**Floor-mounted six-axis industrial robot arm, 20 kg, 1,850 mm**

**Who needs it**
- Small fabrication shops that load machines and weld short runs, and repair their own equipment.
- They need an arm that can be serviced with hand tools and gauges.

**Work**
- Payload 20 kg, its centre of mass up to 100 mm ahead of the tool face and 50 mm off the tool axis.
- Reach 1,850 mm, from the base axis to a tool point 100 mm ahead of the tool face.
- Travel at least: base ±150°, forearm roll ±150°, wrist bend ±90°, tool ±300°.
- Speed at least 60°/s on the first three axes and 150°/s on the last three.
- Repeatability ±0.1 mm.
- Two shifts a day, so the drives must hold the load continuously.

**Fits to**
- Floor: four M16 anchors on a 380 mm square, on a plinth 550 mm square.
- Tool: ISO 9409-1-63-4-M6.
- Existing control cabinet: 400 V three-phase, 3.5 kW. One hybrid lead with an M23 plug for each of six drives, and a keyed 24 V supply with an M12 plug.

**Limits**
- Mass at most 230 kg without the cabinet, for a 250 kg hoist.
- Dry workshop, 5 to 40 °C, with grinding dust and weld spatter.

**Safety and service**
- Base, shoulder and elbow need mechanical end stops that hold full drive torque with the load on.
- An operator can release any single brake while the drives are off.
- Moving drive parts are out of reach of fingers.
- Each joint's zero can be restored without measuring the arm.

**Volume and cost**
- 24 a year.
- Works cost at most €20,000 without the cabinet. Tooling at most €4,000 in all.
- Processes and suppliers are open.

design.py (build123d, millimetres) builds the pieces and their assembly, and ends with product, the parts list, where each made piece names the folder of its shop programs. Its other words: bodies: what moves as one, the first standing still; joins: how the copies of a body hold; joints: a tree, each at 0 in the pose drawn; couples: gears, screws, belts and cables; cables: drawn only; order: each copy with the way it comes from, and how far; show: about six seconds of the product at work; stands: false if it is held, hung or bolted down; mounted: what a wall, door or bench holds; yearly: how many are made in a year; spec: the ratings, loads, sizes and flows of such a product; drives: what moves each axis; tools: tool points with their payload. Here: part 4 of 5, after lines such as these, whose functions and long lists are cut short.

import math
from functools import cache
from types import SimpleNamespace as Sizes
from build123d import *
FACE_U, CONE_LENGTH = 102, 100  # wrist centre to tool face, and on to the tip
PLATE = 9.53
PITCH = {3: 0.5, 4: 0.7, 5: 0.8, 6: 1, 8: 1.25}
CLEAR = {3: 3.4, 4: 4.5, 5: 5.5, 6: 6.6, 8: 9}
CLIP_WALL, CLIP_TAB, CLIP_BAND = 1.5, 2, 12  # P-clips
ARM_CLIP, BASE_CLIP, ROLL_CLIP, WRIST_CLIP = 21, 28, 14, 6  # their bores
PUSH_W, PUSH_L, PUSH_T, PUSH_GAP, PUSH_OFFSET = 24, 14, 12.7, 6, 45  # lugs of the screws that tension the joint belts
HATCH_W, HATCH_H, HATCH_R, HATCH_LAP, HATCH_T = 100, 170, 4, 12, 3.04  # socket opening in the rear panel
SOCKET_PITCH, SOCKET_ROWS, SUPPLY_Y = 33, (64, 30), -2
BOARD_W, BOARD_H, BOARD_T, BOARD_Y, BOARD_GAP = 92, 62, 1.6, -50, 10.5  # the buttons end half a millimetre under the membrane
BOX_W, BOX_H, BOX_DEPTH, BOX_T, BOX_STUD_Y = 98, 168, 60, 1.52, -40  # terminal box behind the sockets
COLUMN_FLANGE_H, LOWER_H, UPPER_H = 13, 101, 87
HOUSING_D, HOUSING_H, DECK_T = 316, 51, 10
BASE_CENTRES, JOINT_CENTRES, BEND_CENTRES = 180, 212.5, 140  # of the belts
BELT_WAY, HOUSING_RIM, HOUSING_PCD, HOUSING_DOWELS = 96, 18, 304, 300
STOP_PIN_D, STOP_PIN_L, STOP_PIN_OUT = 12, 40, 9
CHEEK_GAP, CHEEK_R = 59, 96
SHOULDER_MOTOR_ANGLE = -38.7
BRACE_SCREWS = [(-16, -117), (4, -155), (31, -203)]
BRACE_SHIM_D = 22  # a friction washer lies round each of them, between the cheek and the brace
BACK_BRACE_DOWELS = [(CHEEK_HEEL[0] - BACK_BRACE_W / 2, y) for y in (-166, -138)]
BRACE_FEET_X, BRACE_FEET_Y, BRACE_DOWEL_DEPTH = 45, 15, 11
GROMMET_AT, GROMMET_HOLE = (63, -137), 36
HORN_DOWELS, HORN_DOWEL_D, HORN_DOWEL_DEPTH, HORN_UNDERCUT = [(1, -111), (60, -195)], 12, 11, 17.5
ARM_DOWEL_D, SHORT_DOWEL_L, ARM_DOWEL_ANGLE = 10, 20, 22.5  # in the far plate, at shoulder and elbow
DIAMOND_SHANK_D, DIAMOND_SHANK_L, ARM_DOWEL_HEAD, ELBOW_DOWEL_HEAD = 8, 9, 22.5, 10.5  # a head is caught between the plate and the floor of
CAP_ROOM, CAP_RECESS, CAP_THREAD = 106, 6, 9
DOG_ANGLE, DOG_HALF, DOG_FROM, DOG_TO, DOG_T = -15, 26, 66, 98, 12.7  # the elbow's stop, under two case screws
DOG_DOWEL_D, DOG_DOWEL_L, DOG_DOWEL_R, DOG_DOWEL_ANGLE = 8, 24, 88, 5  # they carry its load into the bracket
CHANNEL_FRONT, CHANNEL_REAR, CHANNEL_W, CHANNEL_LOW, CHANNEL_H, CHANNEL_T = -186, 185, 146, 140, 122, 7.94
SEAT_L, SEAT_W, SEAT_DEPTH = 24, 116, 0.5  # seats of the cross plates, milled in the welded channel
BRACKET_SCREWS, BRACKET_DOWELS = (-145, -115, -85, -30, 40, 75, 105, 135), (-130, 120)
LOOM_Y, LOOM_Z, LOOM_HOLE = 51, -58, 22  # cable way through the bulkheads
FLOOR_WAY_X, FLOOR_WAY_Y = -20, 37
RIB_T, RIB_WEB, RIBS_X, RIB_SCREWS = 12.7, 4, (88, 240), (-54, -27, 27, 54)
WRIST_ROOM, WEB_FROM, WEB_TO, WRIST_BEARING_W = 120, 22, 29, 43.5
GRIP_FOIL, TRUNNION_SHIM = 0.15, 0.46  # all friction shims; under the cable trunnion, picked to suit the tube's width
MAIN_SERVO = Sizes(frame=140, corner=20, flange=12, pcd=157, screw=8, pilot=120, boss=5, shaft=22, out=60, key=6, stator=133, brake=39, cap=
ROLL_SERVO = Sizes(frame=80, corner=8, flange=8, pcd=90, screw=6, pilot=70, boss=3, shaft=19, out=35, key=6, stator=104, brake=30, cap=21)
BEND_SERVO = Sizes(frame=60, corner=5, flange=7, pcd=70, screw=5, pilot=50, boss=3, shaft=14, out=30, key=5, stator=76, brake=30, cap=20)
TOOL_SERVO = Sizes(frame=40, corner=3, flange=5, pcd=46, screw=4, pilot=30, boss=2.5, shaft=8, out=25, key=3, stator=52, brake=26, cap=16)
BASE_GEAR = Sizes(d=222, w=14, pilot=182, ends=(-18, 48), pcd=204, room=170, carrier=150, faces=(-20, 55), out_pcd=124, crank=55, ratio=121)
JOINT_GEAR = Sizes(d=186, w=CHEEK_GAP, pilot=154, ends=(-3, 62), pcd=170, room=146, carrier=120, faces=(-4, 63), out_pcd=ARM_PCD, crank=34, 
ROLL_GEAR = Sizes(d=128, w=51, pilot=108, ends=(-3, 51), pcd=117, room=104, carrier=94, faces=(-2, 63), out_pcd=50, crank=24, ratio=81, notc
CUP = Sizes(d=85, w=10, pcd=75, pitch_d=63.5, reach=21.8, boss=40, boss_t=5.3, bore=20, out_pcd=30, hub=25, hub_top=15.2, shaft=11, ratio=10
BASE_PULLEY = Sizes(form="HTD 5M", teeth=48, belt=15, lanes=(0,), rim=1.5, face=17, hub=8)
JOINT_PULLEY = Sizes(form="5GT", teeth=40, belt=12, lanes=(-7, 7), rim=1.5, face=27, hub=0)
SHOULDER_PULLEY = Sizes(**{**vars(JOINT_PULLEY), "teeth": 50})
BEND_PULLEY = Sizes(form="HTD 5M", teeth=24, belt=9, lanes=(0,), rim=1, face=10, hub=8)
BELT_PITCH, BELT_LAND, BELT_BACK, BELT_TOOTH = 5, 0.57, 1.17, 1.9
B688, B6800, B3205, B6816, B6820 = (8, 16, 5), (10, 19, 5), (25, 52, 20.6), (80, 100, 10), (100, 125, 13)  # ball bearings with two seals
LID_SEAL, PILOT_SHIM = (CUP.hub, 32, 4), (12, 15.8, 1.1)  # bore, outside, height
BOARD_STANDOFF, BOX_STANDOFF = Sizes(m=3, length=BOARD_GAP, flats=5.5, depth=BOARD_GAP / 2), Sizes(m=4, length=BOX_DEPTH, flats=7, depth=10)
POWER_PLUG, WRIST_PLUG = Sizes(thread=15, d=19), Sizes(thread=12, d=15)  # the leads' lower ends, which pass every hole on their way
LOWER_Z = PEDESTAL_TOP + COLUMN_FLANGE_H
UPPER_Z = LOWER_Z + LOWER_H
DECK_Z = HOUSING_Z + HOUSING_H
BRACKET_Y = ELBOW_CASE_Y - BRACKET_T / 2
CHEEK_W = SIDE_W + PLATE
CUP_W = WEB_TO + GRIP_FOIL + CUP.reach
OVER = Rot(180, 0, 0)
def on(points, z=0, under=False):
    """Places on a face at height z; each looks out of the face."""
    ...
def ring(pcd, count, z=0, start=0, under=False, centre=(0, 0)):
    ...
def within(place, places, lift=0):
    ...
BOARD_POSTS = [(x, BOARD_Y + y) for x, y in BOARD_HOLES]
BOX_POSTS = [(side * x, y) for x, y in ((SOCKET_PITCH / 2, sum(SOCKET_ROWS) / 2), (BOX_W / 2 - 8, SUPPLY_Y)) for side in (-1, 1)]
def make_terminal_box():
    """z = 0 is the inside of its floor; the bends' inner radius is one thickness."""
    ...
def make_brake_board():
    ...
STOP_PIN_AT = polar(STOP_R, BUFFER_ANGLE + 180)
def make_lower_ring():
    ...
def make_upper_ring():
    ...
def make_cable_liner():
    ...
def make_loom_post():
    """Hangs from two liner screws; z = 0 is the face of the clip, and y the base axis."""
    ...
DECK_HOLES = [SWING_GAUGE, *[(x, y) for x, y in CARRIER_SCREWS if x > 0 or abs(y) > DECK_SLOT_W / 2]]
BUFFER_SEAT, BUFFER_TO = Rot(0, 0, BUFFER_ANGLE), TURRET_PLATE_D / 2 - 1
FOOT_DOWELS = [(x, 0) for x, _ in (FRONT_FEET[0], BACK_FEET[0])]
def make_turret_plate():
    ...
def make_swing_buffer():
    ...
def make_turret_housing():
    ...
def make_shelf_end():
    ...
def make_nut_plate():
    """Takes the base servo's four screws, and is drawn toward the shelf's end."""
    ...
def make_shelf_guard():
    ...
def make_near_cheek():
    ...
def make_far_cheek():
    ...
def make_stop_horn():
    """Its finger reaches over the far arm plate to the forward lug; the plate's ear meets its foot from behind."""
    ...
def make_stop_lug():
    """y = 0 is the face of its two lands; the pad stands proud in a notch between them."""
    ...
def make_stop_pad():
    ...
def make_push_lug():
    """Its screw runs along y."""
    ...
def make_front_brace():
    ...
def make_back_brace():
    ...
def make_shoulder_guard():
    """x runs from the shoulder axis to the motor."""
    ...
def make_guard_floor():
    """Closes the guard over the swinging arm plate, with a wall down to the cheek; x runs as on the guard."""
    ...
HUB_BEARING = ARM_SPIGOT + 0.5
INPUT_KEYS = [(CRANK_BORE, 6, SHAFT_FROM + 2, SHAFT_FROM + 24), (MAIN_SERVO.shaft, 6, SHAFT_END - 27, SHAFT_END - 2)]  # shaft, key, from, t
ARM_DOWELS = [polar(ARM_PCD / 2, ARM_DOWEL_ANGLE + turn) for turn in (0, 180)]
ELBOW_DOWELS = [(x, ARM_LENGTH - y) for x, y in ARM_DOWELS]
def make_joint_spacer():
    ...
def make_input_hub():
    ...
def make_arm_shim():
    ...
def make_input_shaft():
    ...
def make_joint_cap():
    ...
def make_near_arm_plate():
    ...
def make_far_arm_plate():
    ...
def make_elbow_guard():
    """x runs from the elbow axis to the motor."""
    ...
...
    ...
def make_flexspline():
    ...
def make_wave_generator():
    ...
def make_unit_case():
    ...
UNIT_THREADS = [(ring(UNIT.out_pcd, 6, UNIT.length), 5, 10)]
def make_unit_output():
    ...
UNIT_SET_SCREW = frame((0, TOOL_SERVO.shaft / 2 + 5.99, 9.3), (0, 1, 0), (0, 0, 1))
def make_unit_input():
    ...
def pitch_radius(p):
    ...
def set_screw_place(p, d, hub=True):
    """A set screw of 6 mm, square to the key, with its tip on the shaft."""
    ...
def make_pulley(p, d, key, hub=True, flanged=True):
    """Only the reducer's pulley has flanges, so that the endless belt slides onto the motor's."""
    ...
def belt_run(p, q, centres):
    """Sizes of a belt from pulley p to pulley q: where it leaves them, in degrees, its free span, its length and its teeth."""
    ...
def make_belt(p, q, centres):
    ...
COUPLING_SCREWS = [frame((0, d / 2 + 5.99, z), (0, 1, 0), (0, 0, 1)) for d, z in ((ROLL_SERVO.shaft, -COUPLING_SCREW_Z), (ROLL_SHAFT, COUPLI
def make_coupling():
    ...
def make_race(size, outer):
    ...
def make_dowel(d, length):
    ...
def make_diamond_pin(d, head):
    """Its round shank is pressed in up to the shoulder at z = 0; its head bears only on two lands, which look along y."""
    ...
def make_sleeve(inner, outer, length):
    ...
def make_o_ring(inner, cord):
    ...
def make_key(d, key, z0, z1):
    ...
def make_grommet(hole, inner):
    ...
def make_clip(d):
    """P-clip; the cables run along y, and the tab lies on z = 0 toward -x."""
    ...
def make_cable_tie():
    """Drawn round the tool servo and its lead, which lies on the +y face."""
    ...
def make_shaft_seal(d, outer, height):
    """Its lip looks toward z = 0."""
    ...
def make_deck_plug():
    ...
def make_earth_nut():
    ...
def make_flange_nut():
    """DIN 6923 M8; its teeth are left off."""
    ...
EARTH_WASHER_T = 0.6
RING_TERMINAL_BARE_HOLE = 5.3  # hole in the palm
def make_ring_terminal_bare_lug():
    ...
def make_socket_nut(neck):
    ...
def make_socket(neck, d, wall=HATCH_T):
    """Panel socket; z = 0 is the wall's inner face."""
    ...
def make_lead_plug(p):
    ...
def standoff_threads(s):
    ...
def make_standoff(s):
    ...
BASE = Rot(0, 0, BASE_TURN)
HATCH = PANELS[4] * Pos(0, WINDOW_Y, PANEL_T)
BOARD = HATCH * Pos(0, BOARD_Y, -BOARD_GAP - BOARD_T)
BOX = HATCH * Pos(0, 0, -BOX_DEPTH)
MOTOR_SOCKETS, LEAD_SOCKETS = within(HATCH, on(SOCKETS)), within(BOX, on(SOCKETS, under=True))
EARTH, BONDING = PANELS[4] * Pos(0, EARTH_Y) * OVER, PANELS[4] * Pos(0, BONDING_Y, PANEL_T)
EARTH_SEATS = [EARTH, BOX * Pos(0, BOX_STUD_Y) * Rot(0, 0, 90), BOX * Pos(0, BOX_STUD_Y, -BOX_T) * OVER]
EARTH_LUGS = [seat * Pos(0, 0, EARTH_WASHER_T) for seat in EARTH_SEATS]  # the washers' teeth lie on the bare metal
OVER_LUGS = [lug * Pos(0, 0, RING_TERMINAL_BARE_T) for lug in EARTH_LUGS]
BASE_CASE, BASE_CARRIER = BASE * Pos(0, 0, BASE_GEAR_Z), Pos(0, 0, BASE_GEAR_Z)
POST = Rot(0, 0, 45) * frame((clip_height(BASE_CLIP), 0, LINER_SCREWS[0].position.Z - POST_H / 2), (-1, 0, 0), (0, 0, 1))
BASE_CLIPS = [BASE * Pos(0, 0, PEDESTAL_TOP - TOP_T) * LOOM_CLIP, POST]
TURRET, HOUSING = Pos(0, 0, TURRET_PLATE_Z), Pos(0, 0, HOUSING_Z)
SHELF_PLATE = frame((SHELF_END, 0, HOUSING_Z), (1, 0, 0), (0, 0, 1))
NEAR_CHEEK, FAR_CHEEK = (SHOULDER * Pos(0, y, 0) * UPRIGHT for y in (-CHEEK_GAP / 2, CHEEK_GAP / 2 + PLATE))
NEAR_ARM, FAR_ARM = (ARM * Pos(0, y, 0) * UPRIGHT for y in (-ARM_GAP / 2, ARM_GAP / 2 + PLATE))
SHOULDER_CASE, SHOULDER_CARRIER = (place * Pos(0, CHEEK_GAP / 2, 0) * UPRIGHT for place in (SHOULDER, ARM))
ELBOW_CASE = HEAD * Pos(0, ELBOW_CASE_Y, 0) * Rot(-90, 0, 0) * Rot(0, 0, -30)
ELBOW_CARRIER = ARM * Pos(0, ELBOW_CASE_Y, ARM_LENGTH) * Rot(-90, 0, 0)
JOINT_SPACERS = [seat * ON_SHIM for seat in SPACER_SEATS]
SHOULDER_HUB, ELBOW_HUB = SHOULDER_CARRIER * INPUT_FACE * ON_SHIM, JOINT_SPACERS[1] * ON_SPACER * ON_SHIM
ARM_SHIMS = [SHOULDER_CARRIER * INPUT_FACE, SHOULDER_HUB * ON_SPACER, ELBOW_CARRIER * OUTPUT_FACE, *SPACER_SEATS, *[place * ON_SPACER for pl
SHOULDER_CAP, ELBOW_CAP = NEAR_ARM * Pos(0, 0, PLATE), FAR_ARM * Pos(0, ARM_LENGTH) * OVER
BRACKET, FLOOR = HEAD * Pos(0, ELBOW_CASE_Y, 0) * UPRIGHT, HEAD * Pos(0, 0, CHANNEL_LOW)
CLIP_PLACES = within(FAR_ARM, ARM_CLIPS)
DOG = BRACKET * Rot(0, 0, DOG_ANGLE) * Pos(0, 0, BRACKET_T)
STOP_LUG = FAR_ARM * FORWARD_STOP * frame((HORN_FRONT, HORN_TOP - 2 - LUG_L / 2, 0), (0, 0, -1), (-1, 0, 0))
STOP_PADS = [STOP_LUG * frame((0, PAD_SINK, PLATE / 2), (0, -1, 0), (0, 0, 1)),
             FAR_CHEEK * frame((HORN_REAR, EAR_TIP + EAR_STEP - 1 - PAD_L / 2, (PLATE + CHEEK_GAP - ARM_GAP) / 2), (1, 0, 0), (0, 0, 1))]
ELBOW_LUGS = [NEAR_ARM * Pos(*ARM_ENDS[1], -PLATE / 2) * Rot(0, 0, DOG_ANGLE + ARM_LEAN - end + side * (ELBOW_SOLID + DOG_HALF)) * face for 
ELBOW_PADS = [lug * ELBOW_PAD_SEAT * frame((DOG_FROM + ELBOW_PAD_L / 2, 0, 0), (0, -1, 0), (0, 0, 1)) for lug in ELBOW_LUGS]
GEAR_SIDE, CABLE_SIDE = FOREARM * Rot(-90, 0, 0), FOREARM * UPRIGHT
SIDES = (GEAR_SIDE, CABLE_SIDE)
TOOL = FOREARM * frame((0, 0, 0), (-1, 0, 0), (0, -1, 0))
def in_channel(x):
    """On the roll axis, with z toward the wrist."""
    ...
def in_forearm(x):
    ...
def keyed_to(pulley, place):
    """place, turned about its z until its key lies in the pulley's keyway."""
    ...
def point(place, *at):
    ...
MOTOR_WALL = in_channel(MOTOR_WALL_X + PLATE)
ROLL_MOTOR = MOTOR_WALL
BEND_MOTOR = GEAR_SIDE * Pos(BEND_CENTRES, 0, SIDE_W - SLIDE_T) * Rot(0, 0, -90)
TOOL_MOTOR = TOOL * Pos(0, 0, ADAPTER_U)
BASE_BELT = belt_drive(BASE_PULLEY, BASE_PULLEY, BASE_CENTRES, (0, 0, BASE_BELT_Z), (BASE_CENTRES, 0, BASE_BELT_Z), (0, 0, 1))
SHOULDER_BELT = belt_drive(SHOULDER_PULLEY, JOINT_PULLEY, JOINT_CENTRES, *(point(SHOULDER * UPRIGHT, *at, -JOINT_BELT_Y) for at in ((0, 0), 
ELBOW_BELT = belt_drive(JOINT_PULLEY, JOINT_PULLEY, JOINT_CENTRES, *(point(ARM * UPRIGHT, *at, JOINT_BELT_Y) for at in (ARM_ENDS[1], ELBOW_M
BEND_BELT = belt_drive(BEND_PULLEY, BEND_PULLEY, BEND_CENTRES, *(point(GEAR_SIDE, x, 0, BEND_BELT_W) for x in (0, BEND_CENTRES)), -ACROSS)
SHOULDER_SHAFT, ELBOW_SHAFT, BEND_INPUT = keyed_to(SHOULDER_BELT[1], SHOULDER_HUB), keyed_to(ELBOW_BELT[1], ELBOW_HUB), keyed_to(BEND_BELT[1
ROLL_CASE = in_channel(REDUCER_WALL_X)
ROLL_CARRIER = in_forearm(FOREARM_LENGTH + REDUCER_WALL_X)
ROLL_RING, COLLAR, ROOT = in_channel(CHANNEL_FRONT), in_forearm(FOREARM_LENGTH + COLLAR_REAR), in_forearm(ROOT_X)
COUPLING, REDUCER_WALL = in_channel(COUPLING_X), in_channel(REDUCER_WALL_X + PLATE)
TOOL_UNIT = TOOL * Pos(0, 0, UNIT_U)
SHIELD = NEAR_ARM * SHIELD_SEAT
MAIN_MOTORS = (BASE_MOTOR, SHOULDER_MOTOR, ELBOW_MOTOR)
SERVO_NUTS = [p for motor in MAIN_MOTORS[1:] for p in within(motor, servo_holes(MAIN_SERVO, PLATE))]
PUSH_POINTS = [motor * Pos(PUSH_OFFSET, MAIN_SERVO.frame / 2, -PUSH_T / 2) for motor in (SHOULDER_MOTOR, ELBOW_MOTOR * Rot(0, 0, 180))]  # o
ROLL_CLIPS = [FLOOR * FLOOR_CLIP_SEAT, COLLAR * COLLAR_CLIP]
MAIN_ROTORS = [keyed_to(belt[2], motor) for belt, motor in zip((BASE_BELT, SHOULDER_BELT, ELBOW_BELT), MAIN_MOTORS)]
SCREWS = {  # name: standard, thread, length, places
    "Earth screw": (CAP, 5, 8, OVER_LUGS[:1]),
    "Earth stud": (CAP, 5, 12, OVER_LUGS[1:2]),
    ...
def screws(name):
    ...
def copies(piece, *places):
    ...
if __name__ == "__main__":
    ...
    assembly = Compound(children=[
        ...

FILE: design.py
        HATCH * Pos(0, SUPPLY_Y) * make_socket_nut(16),  # Supply socket nut-1
        *copies(make_standoff(BOARD_STANDOFF), *within(HATCH, on(BOARD_POSTS, -BOARD_GAP))),  # Standoff
        BOARD * make_brake_board(),  # Brake board-1
        *copies(make_standoff(BOX_STANDOFF), *within(BOX, on(BOX_POSTS))),  # Box standoff
        BOX * make_terminal_box(),  # Terminal box-1
        *copies(make_socket(16, POWER_PLUG.thread, BOX_T), *LEAD_SOCKETS[:3]),  # Power lead socket
        *copies(make_socket(16, WRIST_PLUG.thread, BOX_T), *LEAD_SOCKETS[3:]),  # Wrist lead socket
        *copies(make_socket_nut(16), *LEAD_SOCKETS),  # Lead socket nut
        *copies(make_lead_plug(POWER_PLUG), *LEAD_SOCKETS[:3]),  # Power lead plug
        *copies(make_lead_plug(WRIST_PLUG), *LEAD_SOCKETS[3:]),  # Wrist lead plug
        *copies(make_ring_terminal_bare_lug(), *EARTH_LUGS),  # Earth lug
        *copies(make_sleeve(RING_TERMINAL_BARE_HOLE, 10, EARTH_WASHER_T), *EARTH_SEATS, BONDING),  # Earth washer
        OVER_LUGS[2] * make_earth_nut(),  # Earth nut-1
        *copies(make_clip(BASE_CLIP), *BASE_CLIPS),  # Base clip
        BASE * Pos(0, 0, LOWER_Z) * make_lower_ring(),  # Lower ring-1
        BASE * Pos(0, 0, UPPER_Z) * make_upper_ring(),  # Upper ring-1
        BASE_CASE * make_gear_case(BASE_GEAR),  # Base reducer case-1
        BASE_CASE * make_gear_bearings(BASE_GEAR),  # Base reducer bearings-1
        BASE_CARRIER * make_gear_carrier(BASE_GEAR),  # Base reducer carrier-1
        BASE_CARRIER * make_gear_discs(BASE_GEAR),  # Base reducer discs-1
        keyed_to(BASE_BELT[1], BASE_CARRIER) * make_gear_crank(BASE_GEAR),  # Base reducer crank-1
        BASE_CARRIER * Pos(0, 0, BASE_GEAR.faces[0]) * make_cable_liner(),  # Cable liner-1
        POST * make_loom_post(),  # Loom post-1
        TURRET * make_turret_plate(),  # Turret plate-1
        TURRET * BUFFER_SEAT * make_swing_buffer(),  # Swing buffer-1
        BASE * Pos(*STOP_PIN_AT, UPPER_Z + UPPER_H + STOP_PIN_OUT - STOP_PIN_L) * make_dowel(STOP_PIN_D, STOP_PIN_L),  # Stop pin-1
        *copies(make_dowel(8, 24), *within(HOUSING, ring(HOUSING_DOWELS, 2, -13, 90))),  # Housing dowel
        HOUSING * make_turret_housing(),  # Turret housing-1
        *copies(make_deck_plug(), *within(HOUSING, on(DECK_HOLES, HOUSING_H))),  # Deck plug
        Pos(BASE_CENTRES, 0, DECK_Z - DECK_T - PLATE) * make_nut_plate(),  # Nut plate-1
        SHELF_PLATE * make_shelf_end(),  # Shelf end-1
        HOUSING * make_shelf_guard(),  # Shelf guard-1
        BASE_BELT[0] * make_belt(BASE_PULLEY, BASE_PULLEY, BASE_CENTRES),  # Base belt-1
        BASE_BELT[1] * make_pulley(BASE_PULLEY, BASE_GEAR.crank, 6),  # Base pulley-1
        BASE_BELT[2] * make_pulley(BASE_PULLEY, MAIN_SERVO.shaft, 6, flanged=False),  # Base motor pulley-1
        SHOULDER_CASE * make_front_brace(),  # Front brace-1
        *copies(make_sleeve(CLEAR[8], BRACE_SHIM_D, GRIP_FOIL), *within(SHOULDER_CASE, on(BRACE_SCREWS) + on(BRACE_SCREWS, CHEEK_GAP - GRIP_FOIL))),  # Brace shim
        SHOULDER_CASE * make_back_brace(),  # Back brace-1
        *copies(make_dowel(8, 20), *within(HOUSING, on(FOOT_DOWELS, HOUSING_H), BRACE_DOWEL_DEPTH - 20), *within(SHOULDER_CASE, on(BACK_BRACE_DOWELS), BRACE_DOWEL_DEPTH - 20)),  # Brace dowel
        NEAR_CHEEK * make_near_cheek(),  # Near cheek-1
        FAR_CHEEK * make_far_cheek(),  # Far cheek-1
        FAR_CHEEK * make_stop_horn(),  # Stop horn-1
        *copies(make_push_lug(), *[p * Pos(0, PUSH_GAP + PUSH_L / 2) for p in PUSH_POINTS]),  # Push lug
        *copies(make_grommet(GROMMET_HOLE, 26), FAR_CHEEK * Pos(*GROMMET_AT), FLOOR * Pos(FLOOR_WAY_X, FLOOR_WAY_Y)),  # Grommet
        FAR_CHEEK * Rot(0, 0, SHOULDER_MOTOR_ANGLE) * make_shoulder_guard(),  # Shoulder guard-1
        FAR_CHEEK * Rot(0, 0, SHOULDER_MOTOR_ANGLE) * make_guard_floor(),  # Guard floor-1
        *copies(make_servo_stator(MAIN_SERVO), *MAIN_MOTORS),  # Main servo stator
        *copies(make_servo_brake(MAIN_SERVO), *MAIN_MOTORS),  # Main servo brake
        *copies(make_servo_encoder(MAIN_SERVO), *MAIN_MOTORS),  # Main servo encoder
        *copies(make_servo_rotor(MAIN_SERVO), *MAIN_ROTORS),  # Main servo rotor
        *copies(make_servo_plug(MAIN_SERVO), *[motor * plug_seat(MAIN_SERVO) for motor in MAIN_MOTORS]),  # Main servo plug
        *copies(make_flange_nut(), *SERVO_NUTS),  # Servo nut
        *copies(make_gear_case(JOINT_GEAR), SHOULDER_CASE, ELBOW_CASE),  # Joint reducer case
        *copies(make_gear_bearings(JOINT_GEAR), SHOULDER_CASE, ELBOW_CASE),  # Joint reducer bearings
        *copies(make_gear_carrier(JOINT_GEAR), SHOULDER_CARRIER, ELBOW_CARRIER),  # Joint reducer carrier
        *copies(make_gear_discs(JOINT_GEAR), SHOULDER_CARRIER, ELBOW_CARRIER),  # Joint reducer discs
        *copies(make_gear_crank(JOINT_GEAR), keyed_to(SHOULDER_SHAFT, SHOULDER_CASE), keyed_to(ELBOW_SHAFT, ELBOW_CASE)),  # Joint reducer crank
        *copies(make_input_shaft(), SHOULDER_SHAFT, ELBOW_SHAFT),  # Input shaft
        *copies(make_key(*INPUT_KEYS[0]), SHOULDER_SHAFT, ELBOW_SHAFT),  # Crank key
        *copies(make_key(*INPUT_KEYS[1]), SHOULDER_SHAFT, ELBOW_SHAFT),  # Pulley key
        *copies(make_input_hub(), SHOULDER_HUB, ELBOW_HUB),  # Input hub
        *copies(make_race(B3205, True), *[hub * Pos(0, 0, HUB_BEARING) for hub in (SHOULDER_HUB, ELBOW_HUB)]),  # Input bearing outer
        *copies(make_race(B3205, False), *[hub * Pos(0, 0, HUB_BEARING) for hub in (SHOULDER_HUB, ELBOW_HUB)]),  # Input bearing inner
        *copies(make_joint_spacer(), *JOINT_SPACERS),  # Joint spacer
        *copies(make_arm_shim(), *ARM_SHIMS),  # Arm shim
        *copies(make_joint_cap(), SHOULDER_CAP, ELBOW_CAP),  # Joint cap
        *copies(make_belt(SHOULDER_PULLEY, JOINT_PULLEY, JOINT_CENTRES), *[SHOULDER_BELT[0] * Pos(0, 0, lane) for lane in JOINT_PULLEY.lanes]),  # Shoulder belt
        *copies(make_belt(JOINT_PULLEY, JOINT_PULLEY, JOINT_CENTRES), *[ELBOW_BELT[0] * Pos(0, 0, lane) for lane in JOINT_PULLEY.lanes]),  # Elbow belt
        SHOULDER_BELT[1] * make_pulley(SHOULDER_PULLEY, MAIN_SERVO.shaft, 6, False),  # Shoulder pulley-1
        ELBOW_BELT[1] * make_pulley(JOINT_PULLEY, MAIN_SERVO.shaft, 6, False),  # Elbow pulley-1
        *copies(make_pulley(JOINT_PULLEY, MAIN_SERVO.shaft, 6, False, False), SHOULDER_BELT[2], ELBOW_BELT[2]),  # Joint motor pulley
        NEAR_ARM * make_near_arm_plate(),  # Near arm plate-1
        FAR_ARM * make_far_arm_plate(),  # Far arm plate-1
        *copies(make_diamond_pin(ARM_DOWEL_D, ARM_DOWEL_HEAD), *[FAR_ARM * p * Rot(0, 0, ARM_DOWEL_ANGLE) for p in on(ARM_DOWELS, PLATE)]),  # Arm dowel
        *copies(make_diamond_pin(ARM_DOWEL_D, ELBOW_DOWEL_HEAD), *[FAR_ARM * p * Rot(0, 0, -ARM_DOWEL_ANGLE) for p in on(ELBOW_DOWELS, PLATE)]),  # Elbow dowel
        *copies(make_dowel(HORN_DOWEL_D, SHORT_DOWEL_L), *within(FAR_CHEEK, on(HORN_DOWELS, -HORN_DOWEL_DEPTH))),  # Short dowel
        STOP_LUG * make_stop_lug(),  # Stop lug-1
        *copies(make_stop_pad(), *STOP_PADS),  # Stop pad
        *copies(make_elbow_stop_lug(), *ELBOW_LUGS),  # Elbow stop lug
        *copies(make_elbow_stop_pad(), *ELBOW_PADS),  # Elbow stop pad
        SHIELD * make_elbow_guard(),  # Elbow guard-1
        *copies(make_clip(ARM_CLIP), *CLIP_PLACES),  # Cable clip
        BRACKET * make_elbow_bracket(),  # Elbow bracket-1
        DOG * make_stop_dog(),  # Stop dog-1
        *copies(make_dowel(DOG_DOWEL_D, DOG_DOWEL_L), *within(DOG, on(DOG_DOWELS, DOG_T - DOG_DOWEL_L))),  # Dog dowel
        *copies(make_dowel(6, 18), *within(FLOOR, on([(x, BRACKET_Y) for x in BRACKET_DOWELS], -9))),  # Bracket dowel
        FLOOR * make_channel_floor(),  # Channel floor-1
        *copies(make_channel_side(), *[FLOOR * Pos(0, side * CHANNEL_W / 2, CHANNEL_H / 2) * Rot(side * 90, 0, 0) for side in (-1, 1)]),  # Channel side
        in_channel(CHANNEL_FRONT + PLATE) * make_front_plate(),  # Front plate-1
        REDUCER_WALL * make_reducer_wall(),  # Reducer wall-1
        REDUCER_WALL * make_coupling_guard(),  # Coupling guard-1
        MOTOR_WALL * make_motor_wall(),  # Motor wall-1
        *copies(make_dowel(CROSS_DOWEL_D, CROSS_DOWEL_L), *within(FLOOR, on(CROSS_PINS, PLATE - SEAT_DEPTH + CROSS_DOWEL_DEPTH - CROSS_DOWEL_L))),  # Cross dowel
        *copies(make_grommet(LOOM_HOLE, 14), *[in_channel(x + PLATE) * Pos(-LOOM_Y, LOOM_Z) for x in CROSS_PLATES[1:]]),  # Wall grommet

        ROLL_MOTOR * make_servo_stator(ROLL_SERVO),  # Roll servo stator-1
        ROLL_MOTOR * make_servo_brake(ROLL_SERVO),  # Roll servo brake-1
        ROLL_MOTOR * make_servo_encoder(ROLL_SERVO),  # Roll servo encoder-1
        MOTOR_WALL * make_servo_rotor(ROLL_SERVO),  # Roll servo rotor-1
        ROLL_MOTOR * plug_seat(ROLL_SERVO) * make_servo_plug(ROLL_SERVO),  # Roll servo plug-1
        COUPLING * make_coupling(),  # Coupling-1
        ROLL_CASE * make_gear_case(ROLL_GEAR),  # Roll reducer case-1
        ROLL_CASE * make_gear_bearings(ROLL_GEAR),  # Roll reducer bearings-1
        ROLL_CARRIER * make_gear_carrier(ROLL_GEAR),  # Roll reducer carrier-1
        ROLL_CARRIER * make_gear_discs(ROLL_GEAR),  # Roll reducer discs-1
        ROLL_CASE * make_gear_crank(ROLL_GEAR),  # Roll reducer crank-1
        ROLL_RING * make_bearing_ring(),  # Bearing ring-1
        *copies(make_race(B6816, True), ROLL_RING * Pos(0, 0, RING_FLOAT - RING_STEP)),  # Roll bearing outer
        *copies(make_race(B6816, False), ROLL_RING * Pos(0, 0, RING_FLOAT - RING_STEP)),  # Roll bearing inner
        COLLAR * make_roll_collar(),  # Roll collar-1
        COLLAR * make_window_bush(),  # Window bush-1
        *copies(make_clip(ROLL_CLIP), *ROLL_CLIPS),  # Roll clip
        ROOT * make_forearm_root(),  # Forearm root-1
        GEAR_SIDE * make_forearm_tube(),  # Forearm tube-1
        in_forearm(RIBS_X[0]) * Rot(0, 180, 0) * make_front_rib(),  # Front rib-1
        in_forearm(RIBS_X[1] + RIB_T) * make_rear_rib(),  # Rear rib-1
        GEAR_SIDE * make_gear_cheek(),  # Gear cheek-1
        CABLE_SIDE * make_cable_cheek(),  # Cable cheek-1
        CABLE_SIDE * CHEEK_CLIP_SEAT * make_clip(WRIST_CLIP),  # Wrist clip-1
        *copies(make_dowel(5, 24), *[p for side in SIDES for p in within(side, on(CHEEK_DOWELS, CHEEK_W - 24))]),  # Cheek dowel
        *copies(make_side_cover(), *SIDES),  # Side cover
        *copies(make_root_cheek(), *SIDES),  # Root cheek
        GEAR_SIDE * make_motor_slide(),  # Motor slide-1
        GEAR_SIDE * make_jack_block(),  # Jack block-1
        BEND_MOTOR * make_servo_stator(BEND_SERVO),  # Bend servo stator-1
        BEND_MOTOR * make_servo_brake(BEND_SERVO),  # Bend servo brake-1
        BEND_MOTOR * make_servo_encoder(BEND_SERVO),  # Bend servo encoder-1
        keyed_to(BEND_BELT[2], BEND_MOTOR) * make_servo_rotor(BEND_SERVO),  # Bend servo rotor-1
        BEND_MOTOR * plug_seat(BEND_SERVO) * make_servo_plug(BEND_SERVO),  # Bend servo plug-1
        BEND_BELT[0] * make_belt(BEND_PULLEY, BEND_PULLEY, BEND_CENTRES),  # Bend belt-1
        BEND_BELT[1] * make_pulley(BEND_PULLEY, B6800[0], 3, False),  # Bend pulley-1
        BEND_BELT[2] * make_pulley(BEND_PULLEY, BEND_SERVO.shaft, BEND_SERVO.key, flanged=False),  # Bend motor pulley-1
        GEAR_SIDE * make_gear_trunnion(),  # Gear trunnion-1
        CABLE_SIDE * make_cable_trunnion(),  # Cable trunnion-1
        CABLE_SIDE * Pos(0, 0, CHEEK_W) * make_trunnion_shim(),  # Trunnion shim-1
        *copies(make_race(B6820, True), *[side * Pos(0, 0, WRIST_BEARING_W) for side in SIDES]),  # Wrist bearing outer
        *copies(make_race(B6820, False), *[side * Pos(0, 0, WRIST_BEARING_W) for side in SIDES]),  # Wrist bearing inner
        GEAR_SIDE * Pos(0, 0, CUP_W) * make_circular_spline(),  # Circular spline-1
        GEAR_SIDE * Pos(0, 0, CUP_W) * make_flexspline(),  # Flexspline-1
        BEND_INPUT * Pos(0, 0, CUP_W) * make_wave_generator(),  # Wave generator-1
        GEAR_SIDE * Pos(0, 0, WEB_TO) * holed_ring(CUP.bore + 0.4, CUP.boss, GRIP_FOIL, CUP.out_pcd),  # Friction shim-1
        GEAR_SIDE * make_cup_clamp(),  # Cup clamp-1
        GEAR_SIDE * Pos(0, 0, SHIM_SEAT) * make_sleeve(*PILOT_SHIM),  # Pilot shim-1
        *copies(make_race(B688, True), GEAR_SIDE * Pos(0, 0, CLAMP_TOP - B688[2])),  # Pilot bearing outer
        *copies(make_race(B688, False), GEAR_SIDE * Pos(0, 0, CLAMP_TOP - B688[2])),  # Pilot bearing inner
        BEND_INPUT * make_bend_shaft(),  # Bend shaft-1
        BEND_INPUT * make_key(*BEND_KEYS[0]),  # Wave key-1
        BEND_INPUT * make_key(*BEND_KEYS[1]),  # Bend pulley key-1
        BEND_INPUT * Pos(0, 0, HUB_TOP) * make_sleeve(10.05, 16, 0.5),  # Shim-1
        GEAR_SIDE * make_input_lid(),  # Input lid-1
        GEAR_SIDE * Pos(0, 0, HUB_TOP - LID_SEAL[2]) * make_shaft_seal(*LID_SEAL),  # Lid seal-1
        *copies(make_race(B6800, True), GEAR_SIDE * Pos(0, 0, LID_BEARING)),  # Lid bearing outer
        *copies(make_race(B6800, False), GEAR_SIDE * Pos(0, 0, LID_BEARING)),  # Lid bearing inner
        GEAR_SIDE * Pos(0, 0, LID_GROOVE[1] + LID_GROOVE[2] / 2) * make_o_ring(LID_GROOVE[0] - 0.4, 2),  # Lid O-ring-1
        *copies(make_sleeve(4.2, 8, 1), *within(GEAR_SIDE, ring(CUP.pcd, 12, LID_TOP))),  # Sealing ring
        GEAR_SIDE * make_wrist_body(),  # Wrist body-1
        TOOL * make_nose_ring(),  # Nose ring-1
        TOOL * make_motor_adapter(),  # Motor adapter-1
        TOOL_UNIT * make_unit_case(),  # Tool reducer case-1
        TOOL_UNIT * make_unit_output(),  # Tool reducer output-1
        TOOL_UNIT * make_unit_input(),  # Tool reducer input-1
        TOOL_MOTOR * make_servo_stator(TOOL_SERVO),  # Tool servo stator-1
        TOOL_MOTOR * make_servo_brake(TOOL_SERVO),  # Tool servo brake-1
        TOOL_MOTOR * make_servo_encoder(TOOL_SERVO),  # Tool servo encoder-1
        TOOL_MOTOR * make_servo_rotor(TOOL_SERVO),  # Tool servo rotor-1
        TOOL_MOTOR * plug_seat(TOOL_SERVO) * make_servo_plug(TOOL_SERVO),  # Tool servo plug-1
        TOOL_MOTOR * make_cable_tie(),  # Cable tie-1
        TOOL * make_tool_flange(),  # Tool flange-1
        TOOL * Pos(0, 0, FACE_U) * make_teach_cone(),  # Teach cone-1
        *screws("Earth screw"),  # Earth screw
        *screws("Earth stud"),  # Earth stud
        *screws("Bonding screw"),  # Bonding screw
        *screws("Box screw"),  # Box screw
        *screws("Socket plate screw"),  # Socket plate screw
        *screws("Standoff screw"),  # Standoff screw
        *screws("Board screw"),  # Board screw
        *screws("Lower ring screw"),  # Lower ring screw
        *screws("Upper ring screw"),  # Upper ring screw
        *screws("Base reducer screw"),  # Base reducer screw
        *screws("Liner screw"),  # Liner screw
        *screws("Post screw"),  # Post screw
        *screws("Buffer screw"),  # Buffer screw
        *screws("Turret plate screw"),  # Turret plate screw
        *screws("Housing screw"),  # Housing screw
        *screws("Deck screw"),  # Deck screw
        *screws("Front brace foot screw"),  # Front brace foot screw
        *screws("Back brace foot screw"),  # Back brace foot screw
        *screws("Shelf end screw"),  # Shelf end screw
        *screws("Pull screw"),  # Pull screw
        *screws("Shelf guard screw"),  # Shelf guard screw
        *screws("Front brace screw"),  # Front brace screw
        *screws("Horn screw"),  # Horn screw
        *screws("Back brace screw"),  # Back brace screw
        *screws("Shoulder case screw"),  # Shoulder case screw
        *screws("Shoulder guard screw"),  # Shoulder guard screw
        *screws("Guard floor screw"),  # Guard floor screw
        *screws("Servo screw"),  # Servo screw
        *screws("Push screw"),  # Push screw
        *screws("Shoulder arm screw"),  # Shoulder arm screw
        *screws("Elbow output screw"),  # Elbow output screw
        *screws("Elbow input screw"),  # Elbow input screw
        *screws("Shoulder cap stud"),  # Shoulder cap stud
        *screws("Elbow cap stud"),  # Elbow cap stud
        *screws("Clip screw"),  # Clip screw
        *screws("Long clip screw"),  # Long clip screw
        *screws("Elbow guard screw"),  # Elbow guard screw
        *screws("Coupling guard screw"),  # Coupling guard screw
        *screws("Elbow case screw"),  # Elbow case screw
        *screws("Dog screw"),  # Dog screw
        *screws("Bracket screw"),  # Bracket screw
        *screws("Cross plate screw"),  # Cross plate screw
        *screws("Roll case screw"),  # Roll case screw
        *screws("Roll servo screw"),  # Roll servo screw
        *screws("Bearing ring screw"),  # Bearing ring screw
        *screws("Collar screw"),  # Collar screw
        *screws("Root screw"),  # Root screw
        *screws("Tube screw"),  # Tube screw
        *screws("Wrist cheek screw"),  # Wrist cheek screw
        *screws("Trunnion screw"),  # Trunnion screw
        *screws("Cover screw"),  # Cover screw
        *screws("Root cheek screw"),  # Root cheek screw
        *screws("Bend servo screw"),  # Bend servo screw
        *screws("Slide screw"),  # Slide screw
        *screws("Jack block screw"),  # Jack block screw
        *screws("Jack screw"),  # Jack screw
        *screws("Input lid screw"),  # Input lid screw
        *screws("Cup screw"),  # Cup screw
        *screws("Nose screw"),  # Nose screw
        *screws("Tool reducer screw"),  # Tool reducer screw
        *screws("Tool servo screw"),  # Tool servo screw
        *screws("Flange screw"),  # Flange screw
        *screws("Cone stud"),  # Cone stud
        *screws("Set screw"),  # Set screw
    ])


# ---- Pieces
GREY, MOTOR_GREY = "#73766d paint", "#62655e paint"
STEEL, ALU = "mild steel S235", "aluminium 6061-T6"
MADE = {
    (STEEL, GREY): ["Foot plate", "Panel", "Window panel", "Socket panel", "Top plate", "Column flange", "Lower ring", "Upper ring", "Near cheek", "Push lug"],
    ("structural steel S690QL", GREY): ["Far cheek"],
    ("structural steel S355", GREY): ["Near arm plate", "Far arm plate", "Stop lug", "Elbow stop lug"],
    ("alloy steel 42CrMo4", GREY): ["Stop horn"],
    ("structural steel S355", "blackened steel"): ["Stop dog"],
    (STEEL, "blackened steel"): ["Nut plate"],
    (ALU, GREY): ["Turret plate", "Turret housing", "Shelf end", "Front brace", "Back brace", "Joint cap", "Elbow bracket", "Channel floor", "Channel side", "Front plate", "Reducer wall", "Motor wall",
                  "Bearing ring", "Roll collar", "Forearm root", "Forearm tube", "Front rib", "Side cover", "Root cheek", "Nose ring"],
    (ALU, "aluminium"): ["Joint spacer", "Input hub", "Rear rib", "Gear cheek", "Cable cheek", "Motor slide", "Jack block", "Gear trunnion", "Cable trunnion", "Input lid", "Motor adapter", "Loom post"],
    ("aluminium 5052-H32", GREY): ["Socket plate"],
    ("aluminium 5052-H32", "aluminium"): ["Terminal box"],
    ("aluminium A356", GREY): ["Wrist body"],
    ("alloy steel 42CrMo4", "blackened steel"): ["Input shaft", "Bend shaft", "Cup clamp"],
    ("steel C45", GREY): ["Tool flange", "Teach cone"],
    ("acetal (POM)", "black plastic"): ["Cable liner", "Swing buffer"],
    ("rubber", "black rubber"): ["Stop pad", "Elbow stop pad"],
    ("silicone", "grey rubber"): ["Button membrane"],
    ("PA12", "#73766d plastic"): ["Shelf guard", "Shoulder guard", "Guard floor"],
    ("PA12", "black plastic"): ["Coupling guard", "Window bush"],
    ("PC", "clear"): ["Elbow guard"],
    ("stainless steel 304", "stainless steel"): ["Trunnion shim"],
    ("FR4", "green"): ["Brake board"],
}


def thread(m, place, depth, male=False, pitch=None):
    return {"male": male, "d": m, "pitch": pitch or PITCH[m], "from": list(place.position), "to": list(point(place, 0, 0, -depth))}


def tapped(groups):
    return [thread(m, place, depth) for places, m, depth in groups for place in places]


def bought(name, material, finish, grams, threads=()):
    return {"bought": name, "material": material, "finish": finish, "grams": grams, **({"threads": list(threads)} if threads else {})}


def servo_pieces(prefix, name, brake, grams):
    shares = {"stator": (0.54, "steel", MOTOR_GREY), "rotor": (0.25, "steel", "bright steel"), "brake": (0.16, "steel", MOTOR_GREY), "encoder": (0.04, "aluminium", MOTOR_GREY), "plug": (0.01, "zinc", MOTOR_GREY)}
    return {f"{prefix} servo {part}": bought(f"AC servo motor {name}, with shaft seal, 24 V spring brake of {brake} N m, multi-turn absolute encoder without battery, and thermal protector", material, finish, round(share * grams)) for part, (share, material, finish) in shares.items()}


def gear_pieces(prefix, g, name, grams):
    parts = [("case", GREY, case_threads(g)), ("bearings", "ground steel", []), ("carrier", "grey steel", carrier_threads(g)), ("discs", "bright steel", []), ("crank", "bright steel", [])]
    return {f"{prefix} reducer {part}": bought(f"cycloidal reducer {name}", "alloy steel", finish, share, tapped(holes)) for (part, finish, holes), share in zip(parts, grams)}


def bearing_pieces(prefix, name, grams):
    return {f"{prefix} bearing {race}": bought(name, "bearing steel", "ground steel", grams / 2) for race in ("outer", "inner")}


def pulley_piece(p, d, grams, hub=True, flanged=True):
    reach = 8 if hub else pitch_radius(p) - 3 - d / 2
    return bought(f"timing pulley {p.form}, {p.teeth} teeth, for {len(p.lanes)} x {p.belt} mm belt, bore {d}, keyway, {'flanged' if flanged else 'without flanges'}", "aluminium 6061", "aluminium", grams, [thread(4, set_screw_place(p, d, hub) * Pos(0, 0, reach - 6), reach)])


def belt_piece(p, q, centres, grams):
    return {**bought(f"timing belt {p.form}, {p.belt} wide, endless, {belt_run(p, q, centres).teeth * BELT_PITCH} long", "rubber", "black rubber", grams), "flexible": True}


def clip_piece(d, grams):
    return bought(f"P-clip {d} mm, band {CLIP_BAND} wide, rubber-lined steel, M4", "steel", "black rubber", grams)


def standoff_piece(s, grams):
    return bought(f"hexagon standoff M{s.m} x {s.length}, female-female, {s.flats} across flats, brass", "brass", "brass", grams, tapped(standoff_threads(s)))


def lead_pieces(prefix, p, amps, grams):
    kind, barrel = f"M{p.thread} hybrid servo", Pos(0, 0, BOX_T + 20)
    return {f"{prefix} lead socket": bought(f"{kind} socket, keyed, 630 V, {amps} A, M16 neck", "zinc", "nickel", grams, [thread(16, Pos(0, 0, BOX_T), BOX_T + 7, True, 1.5), thread(p.thread, barrel, 17, True, 1)]),
            f"{prefix} lead plug": bought(f"{kind} plug, keyed, 630 V, {amps} A, moulded onto its lead", "zinc", "nickel", 1.5 * grams, [thread(p.thread, barrel, 17, False, 1)])}


def key_piece(d, key, z0, z1):
    return bought(f"parallel key DIN 6885 A {key} x {key} x {z1 - z0:.0f}", "steel C45", "bright steel", round(key * key * (z1 - z0) / 130, 1))


CUP_NAME, UNIT_NAME = "strain wave reducer, cup component set 25, 100 to 1, 67 N m", "strain wave reducer, housed unit 17 with crossed roller bearing, 80 to 1, 22 N m"
PIECES = {
    **{name: {"folder": name.lower().replace(" ", "_"), "material": material, "finish": finish} for (material, finish), names in MADE.items() for name in names},
    **{name: {"bought": f"{standard} M{m}x{length}", "finish": "blackened steel"} for name, (standard, m, length, _) in SCREWS.items()},
    **servo_pieces("Main", "140 frame, 400 V, 1.5 kW, 7.2 N m at 2000 rpm, 3000 rpm at most", 13, 9500),
    **servo_pieces("Roll", "80 frame, 400 V, 750 W, 2.4 N m at 3000 rpm", 2.5, 3000),
    **servo_pieces("Bend", "60 frame, 400 V, 400 W, 1.27 N m at 3000 rpm", 1.3, 1600),
    **servo_pieces("Tool", "40 frame, 230 V, 100 W, 0.32 N m at 3000 rpm, 5000 rpm at most", 0.32, 600),
    **gear_pieces("Base", BASE_GEAR, "222, hollow, 121 to 1, 490 N m", (2900, 900, 4800, 3000, 900)),
    **gear_pieces("Joint", JOINT_GEAR, "186, compact size 80, 161 to 1, 784 N m at 15 rpm and 885 at 10 rpm, 1960 to start and stop", (4600, 1050, 3300, 2600, 380)),
    **gear_pieces("Roll", ROLL_GEAR, "128, 81 to 1, 130 N m", (1200, 250, 1550, 570, 230)),
    "Circular spline": bought(CUP_NAME, "cast iron", "grey steel", 210),
    "Flexspline": bought(CUP_NAME, "alloy steel", "bright steel", 84),
    "Wave generator": bought(CUP_NAME, "bearing steel", "bright steel", 126),
    "Tool reducer case": bought(UNIT_NAME, "alloy steel", "grey steel", 380),
    "Tool reducer output": bought(UNIT_NAME, "alloy steel", "bright steel", 240, tapped(UNIT_THREADS)),
    "Tool reducer input": bought(UNIT_NAME, "bearing steel", "bright steel", 60, [thread(4, UNIT_SET_SCREW * Pos(0, 0, -1), 5)]),
    **bearing_pieces("Pilot", "deep groove ball bearing 688-2RS, 8 x 16 x 5, sealed", 3.6),
    **bearing_pieces("Lid", "thin section ball bearing 6800-2RS, 10 x 19 x 5, sealed", 5.2),
    **bearing_pieces("Input", "double row angular contact ball bearing 3205-2RS, 25 x 52 x 20.6, sealed", 180),  # drawn with one row
    **bearing_pieces("Roll", "thin section ball bearing 6816-2RS, 80 x 100 x 10, sealed", 150),
    **bearing_pieces("Wrist", "thin section ball bearing 6820-2RS, 100 x 125 x 13, sealed", 310),
    "Base pulley": pulley_piece(BASE_PULLEY, BASE_GEAR.crank, 130), "Base motor pulley": pulley_piece(BASE_PULLEY, MAIN_SERVO.shaft, 220, flanged=False),
    "Shoulder pulley": pulley_piece(SHOULDER_PULLEY, MAIN_SERVO.shaft, 345, False), "Elbow pulley": pulley_piece(JOINT_PULLEY, MAIN_SERVO.shaft, 210, False),
    "Joint motor pulley": pulley_piece(JOINT_PULLEY, MAIN_SERVO.shaft, 195, False, False),
    "Bend pulley": pulley_piece(BEND_PULLEY, B6800[0], 30, False), "Bend motor pulley": pulley_piece(BEND_PULLEY, BEND_SERVO.shaft, 38, flanged=False),
    "Base belt": belt_piece(BASE_PULLEY, BASE_PULLEY, BASE_CENTRES, 31), "Shoulder belt": belt_piece(SHOULDER_PULLEY, JOINT_PULLEY, JOINT_CENTRES, 30),
    "Elbow belt": belt_piece(JOINT_PULLEY, JOINT_PULLEY, JOINT_CENTRES, 29), "Bend belt": belt_piece(BEND_PULLEY, BEND_PULLEY, BEND_CENTRES, 12),
    "Coupling": bought("bellows coupling 36 x 44, bores 19 and 14 with keyways, 10 N m", "aluminium", "aluminium", 95, [thread(4, p * Pos(0, 0, 2.5), 8.5) for p in COUPLING_SCREWS]),
    "Crank key": key_piece(*INPUT_KEYS[0]), "Pulley key": key_piece(*INPUT_KEYS[1]), "Wave key": key_piece(*BEND_KEYS[0]), "Bend pulley key": key_piece(*BEND_KEYS[1]),
    "Stop pin": bought("hardened dowel pin 12 m6 x 40, steel, ISO 8734", "hardened steel, 60 HRC", "ground steel", 35.5),
    "Arm dowel": bought("hardened diamond locating pin with a large head 9.96 x 22.5, shank 8 p6 x 9, steel", "hardened steel, 60 HRC", "ground steel", 13.4),
    "Elbow dowel": bought("hardened diamond locating pin with a large head 9.96 x 10.5, shank 8 p6 x 9, steel", "hardened steel, 60 HRC", "ground steel", 8.1),
    "Short dowel": bought("hardened dowel pin 12 m6 x 20, steel, ISO 8734", "hardened steel, 60 HRC", "ground steel", 17.5),
    "Dog dowel": bought("hardened dowel pin 8 m6 x 24, steel, ISO 8734", "hardened steel, 60 HRC", "ground steel", 9.5),
    "Brace dowel": {"bought": "ISO2338 8x20"}, "Housing dowel": {"bought": "ISO2338 8x24"}, "Bracket dowel": {"bought": "ISO2338 6x18"}, "Cheek dowel": {"bought": "ISO2338 5x24"}, "Cross dowel": {"bought": "ISO2338 5x16"},
    "Servo nut": bought("serrated flange nut M8, class 8, zinc plated, DIN 6923", "steel, class 8", "zinc steel", 7.9, [thread(8, OVER, 8)]),
    "Earth lug": bought("bare ring terminal 4 mm2, M5", "copper, tinned", "tin", 1.5),
    "Earth washer": bought("serrated lock washer DIN 6798 A 5.3", "spring steel", "zinc steel", 0.3),
    "Earth nut": {"bought": "ISO4032 M5"},
    "Friction shim": bought("diamond-coated friction shim for a size 25 flexspline, 0.15 thick, friction 0.5", "steel", "nickel", 1),
    "Arm shim": bought("diamond-coated friction shim for the carrier of a size 80 reducer, 0.15 thick, friction 0.5", "steel", "nickel", 4.1),
    "Brace shim": bought("diamond-coated friction washer for M8, 9 x 22 x 0.15, friction 0.5", "steel", "nickel", 0.4),
    "Sealing ring": bought("flat sealing ring DIN 7603 4 x 8 x 1, copper, for M4", "copper", "copper", 0.3),
    "Shim": bought("shim ring DIN 988 10 x 16 x 0.5", "steel", "bright steel", 0.5),  # also closes the wave generator's keyway
    "Pilot shim": bought("shim ring for the outer ring of a 688 bearing, 12 x 15.8 x 1.1, in steps of 0.05", "steel", "bright steel", 0.7),
    "Lid seal": bought("rotary shaft seal 25 x 32 x 4, type G, nbr", "rubber", "black rubber", 1.6),
    "Deck plug": bought("flush blanking plug for a 14 mm hole, EPDM rubber", "rubber", "#73766d plastic", 0.8),
    "Lid O-ring": {"bought": "ORING 86x2"},
    "Grommet": {**bought("slit rubber grommet for a 36 mm hole, bore 26, 9.5 mm panel", "rubber", "black rubber", 9), "flexible": True},
    "Wall grommet": {**bought("slit rubber grommet for a 22 mm hole, bore 14, 9.5 mm panel", "rubber", "black rubber", 4.2), "flexible": True},
    "Cable clip": clip_piece(ARM_CLIP, 11), "Base clip": clip_piece(BASE_CLIP, 14), "Roll clip": clip_piece(ROLL_CLIP, 8), "Wrist clip": clip_piece(WRIST_CLIP, 5),
    "Cable tie": {**bought("cable tie 2.5 x 200, heat-stabilised nylon, 80 N", "PA6", "black plastic", 0.6), "flexible": True},
    "Standoff": standoff_piece(BOARD_STANDOFF, 1.8), "Box standoff": standoff_piece(BOX_STANDOFF, 19),
    **lead_pieces("Power", POWER_PLUG, 14, 22), **lead_pieces("Wrist", WRIST_PLUG, 8, 18),  # coded like the motor sockets; their pins are left off
    "Lead socket nut": bought("panel nut M16 x 1.5", "brass", "nickel", 4, [thread(16, Pos(), 4, False, 1.5)]),
    "Coding pin": bought("coding pin 2 x 12 for an M23 socket", "brass", "nickel", 0.3),
    "Motor socket": bought("M23 hybrid servo socket, keyed, with six coding holes, 630 V, 20 A, M20 neck", "zinc", "nickel", 60, [thread(20, Pos(0, 0, HATCH_T), HATCH_T + 7, True, 1.5)]),
    "Supply socket": bought("M12 T power socket, keyed, 63 V, 12 A, M16 neck", "zinc", "nickel", 20, [thread(16, Pos(0, 0, HATCH_T), HATCH_T + 7, True, 1.5)]),
    "Motor socket nut": bought("panel nut M20 x 1.5", "brass", "nickel", 6, [thread(20, Pos(), 4, False, 1.5)]),
    "Supply socket nut": bought("panel nut M16 x 1.5", "brass", "nickel", 4, [thread(16, Pos(), 4, False, 1.5)]),
}
PIECES["Joint cap"]["threads"] = [thread(6, Pos(0, 0, CAP_RECESS) * OVER, CAP_THREAD)]


# ---- Bodies
def each(names, *numbers):
    """Copies of the pieces in a comma-separated list: those numbered, or else every screw, or the first copy."""
    return [f"{name}-{k}" for name in names.split(", ") for k in numbers or range(1, len(SCREWS[name][3]) + 1 if name in SCREWS else 2)]


def servo_case(prefix, k=1):
    return [f"{prefix} servo {part}-{k}" for part in ("stator", "brake", "encoder", "plug")]


def servo_unit(prefix, k=1):
    return [*servo_case(prefix, k), f"{prefix} servo rotor-{k}"]


def gear_unit(prefix, k=1):
    return [f"{prefix} reducer {part}-{k}" for part in ("case", "bearings", "carrier", "discs", "crank")]


def bearing(prefix, k=1):
    return each(f"{prefix} bearing outer, {prefix} bearing inner", k)


INPUT_PARTS = "Joint reducer crank, Input shaft, Crank key, Pulley key, Input bearing inner"
BODIES = {
    "base": ["Foot plate-1"],
    "turret": [*each("Base reducer carrier, Base reducer discs, Cable liner, Liner screw, Loom post, Post screw, Turret plate, Turret plate screw, Swing buffer, Buffer screw, Turret housing, Housing screw, "
                     "Deck screw, Nut plate, Pull screw, Shelf end, Shelf end screw, Shelf guard, Shelf guard screw, Base belt, Front brace, Back brace, Front brace foot screw, Back brace foot screw, "
                     "Front brace screw, Back brace screw, Near cheek, Far cheek, Stop horn, Horn screw, Push lug, Grommet, Guard floor, Guard floor screw, Shoulder guard, Shoulder guard screw, Joint reducer case, Joint reducer bearings, "
                     "Shoulder case screw"),
               "Base clip-2", "Clip screw-5", "Push screw-1", "Stop pad-2", *each("Short dowel", 1, 2), *each("Deck plug", *range(1, len(DECK_HOLES) + 1)), *each("Housing dowel, Shoulder belt", 1, 2),
               *servo_case("Main", 1), *servo_case("Main", 2), *each("Servo screw", *range(1, 9)), *each("Brace dowel, Servo nut", 1, 2, 3, 4), *each("Brace shim", *range(1, 7))],
    "upper arm": [*each("Near arm plate, Far arm plate, Shoulder arm screw, Elbow output screw, Elbow input screw, Shoulder cap stud, Elbow cap stud, Elbow guard, Elbow guard screw, Joint reducer discs"),
                  *each("Joint reducer carrier, Input hub, Input bearing outer, Joint spacer, Joint cap, Arm dowel, Elbow dowel, Elbow belt", 1, 2), *each("Arm shim", *range(1, 9)), *each("Cable clip, Clip screw", 1, 2, 3, 4),
                  *each("Stop lug, Stop pad"), *each("Elbow stop lug, Elbow stop pad", 1, 2), *each("Push lug, Push screw", 2), *servo_case("Main", 3), *each("Servo screw", 9, 10, 11, 12), *each("Servo nut", 5, 6, 7, 8)],
    "elbow head": [*each("Elbow bracket, Elbow case screw, Stop dog, Dog screw, Bracket screw, Channel floor, Front plate, Reducer wall, Motor wall, Cross plate screw, Roll reducer case, Roll reducer bearings, "
                         "Roll case screw, Roll servo screw, Bearing ring, Bearing ring screw, Roll bearing outer, Coupling guard, Coupling guard screw, Roll clip"),
                   *each("Joint reducer case, Joint reducer bearings, Grommet, Long clip screw", 2), *each("Channel side, Bracket dowel, Dog dowel, Wall grommet", 1, 2), *each("Cross dowel", *range(1, 7)), *servo_case("Roll")],
    "forearm": [*each("Roll reducer carrier, Roll reducer discs, Roll bearing inner, Roll collar, Collar screw, Forearm root, Root screw, Forearm tube, Tube screw, Front rib, Rear rib, Gear cheek, Cable cheek, "
                      "Wrist cheek screw, Cover screw, Root cheek screw, Motor slide, Slide screw, Jack block, Jack block screw, Jack screw, Bend servo screw, Bend belt, Gear trunnion, Cable trunnion, "
                      "Trunnion shim, Trunnion screw, Circular spline, Input lid, Input lid screw, Lid O-ring, Lid seal, Lid bearing outer, Window bush, Wrist clip"),
                "Roll clip-2", *each("Long clip screw", 3, 4),
                *each("Side cover, Root cheek, Wrist bearing inner", 1, 2), *each("Cheek dowel", 1, 2, 3, 4), *each("Sealing ring", *range(1, 13)), *servo_case("Bend")],
    "wrist": [*each("Wrist body, Friction shim, Flexspline, Cup clamp, Cup screw, Pilot shim, Pilot bearing outer, Cable tie, Nose ring, Nose screw, Motor adapter, Tool reducer case, Tool reducer screw, Tool servo screw"),
              *each("Wrist bearing outer", 1, 2), *servo_case("Tool")],
    "tool flange": each("Tool reducer output, Tool flange, Flange screw, Cone stud, Teach cone"),
    "base input": each("Base reducer crank, Base pulley, Set screw", 1),
    "base rotor": ["Main servo rotor-1", "Base motor pulley-1", "Set screw-2"],
    "shoulder input": [*each(INPUT_PARTS, 1), "Shoulder pulley-1", "Set screw-3"],
    "shoulder rotor": ["Main servo rotor-2", "Joint motor pulley-1", "Set screw-4"],
    "elbow input": [*each(INPUT_PARTS, 2), "Elbow pulley-1", "Set screw-5"],
    "elbow discs": ["Joint reducer discs-2"],
    "elbow rotor": ["Main servo rotor-3", "Joint motor pulley-2", "Set screw-6"],
    "roll rotor": [*each("Roll servo rotor, Coupling, Roll reducer crank"), *each("Set screw", 9, 10)],
    "bend input": [*each("Wave generator, Bend shaft, Wave key, Bend pulley key, Shim, Pilot bearing inner, Lid bearing inner, Bend pulley"), "Set screw-7"],
    "bend rotor": ["Bend servo rotor-1", "Bend motor pulley-1", "Set screw-8"],
    "tool rotor": [*each("Tool servo rotor, Tool reducer input"), "Set screw-11"],
}
PANEL_NAMES = ["Window panel-1", *each("Panel", 1, 2, 3), "Socket panel-1", *each("Panel", 4, 5, 6)]
JOINS = [
    # MAG fillet and corner welds on the pedestal, whose flange has its fillet inside and a stitch at each corner, and on the lugs; TIG seams under the channel
    *[[panel, other, "weld"] for k, panel in enumerate(PANEL_NAMES) for other in ("Foot plate-1", "Top plate-1", PANEL_NAMES[k - 1])], ["Column flange-1", "Top plate-1", "weld"],
    *[[side, "Channel floor-1", "weld"] for side in each("Channel side", 1, 2)],
    # The shoulder's stop lug takes a 4 mm fillet along both flanks and the back, none before its lands
    # The elbow's stop lugs are set within 0.2 by a jig in the plate's bore and gauge hole, and take a 4 mm fillet along both arcs and the back, none before the land
    *[[lug, plate, "weld"] for plate, lugs in (("Far cheek-1", ["Push lug-1"]), ("Far arm plate-1", ["Stop lug-1"]), ("Near arm plate-1", ["Push lug-2", *each("Elbow stop lug", 1, 2)])) for lug in lugs],
    *[[f"Stop pad-{k}", seat, "glue"] for k, seat in enumerate(each("Stop lug, Stop horn"), 1)], *[[f"Elbow stop pad-{k}", f"Elbow stop lug-{k}", "glue"] for k in (1, 2)],
    ["Button membrane-1", "Socket plate-1", "glue"], ["Window bush-1", "Roll collar-1", "glue"], ["Cable tie-1", "Tool servo stator-1", "tie"],
    *[[f"Coding pin-{k}", f"Motor socket-{k}", "press"] for k in range(1, 7)], *[[f"Deck plug-{k + 1}", "Turret housing-1", "press"] for k in range(len(DECK_HOLES))],
    *[[f"Cross dowel-{k + 1}", ("Front plate-1", "Reducer wall-1", "Motor wall-1")[k // 2], "press"] for k in range(6)],
    ["Stop pin-1", "Upper ring-1", "press"], *[[f"Brace dowel-{k}", "Back brace-1" if k > 1 else "Front brace-1", "press"] for k in (1, 2, 3, 4)],
    *[[pin, "Far arm plate-1", "press"] for pin in each("Arm dowel, Elbow dowel", 1, 2)], *[[pin, "Stop horn-1", "press"] for pin in each("Short dowel", 1, 2)],
    *[[pin, "Stop dog-1", "press"] for pin in each("Dog dowel", 1, 2)],
    *[[pin, "Turret plate-1", "press"] for pin in each("Housing dowel", 1, 2)], *[[pin, "Elbow bracket-1", "press"] for pin in each("Bracket dowel", 1, 2)],
    *[[f"Cheek dowel-{k + 1}", ("Front rib-1", "Rear rib-1")[k % 2], "press"] for k in range(4)],
    *[[f"{part}-{k}", f"{seat}-{k}", "press"] for k in (1, 2) for part, seat in (("Input bearing inner", "Input shaft"), ("Input bearing outer", "Input hub"))],
    *[[f"Wrist bearing outer-{k}", "Wrist body-1", "press"] for k in (1, 2)],
    *[[f"{part}-1", f"{seat}-1", "press"] for part, seat in (("Roll bearing inner", "Roll collar"), ("Pilot bearing inner", "Bend shaft"), ("Lid bearing inner", "Bend shaft"), ("Lid seal", "Input lid"))],
]


def way(place):
    return Plane(place).z_dir


def hinge(name, parent, child, place, limits=None, axis=None):
    return {"name": name, "type": "hinge", "on": parent, "moves": child, "at": list(place.position), "axis": list(axis or way(place)), **({"range": limits} if limits else {})}


X, Y, Z = Vector(1, 0, 0), Vector(0, 1, 0), Vector(0, 0, 1)
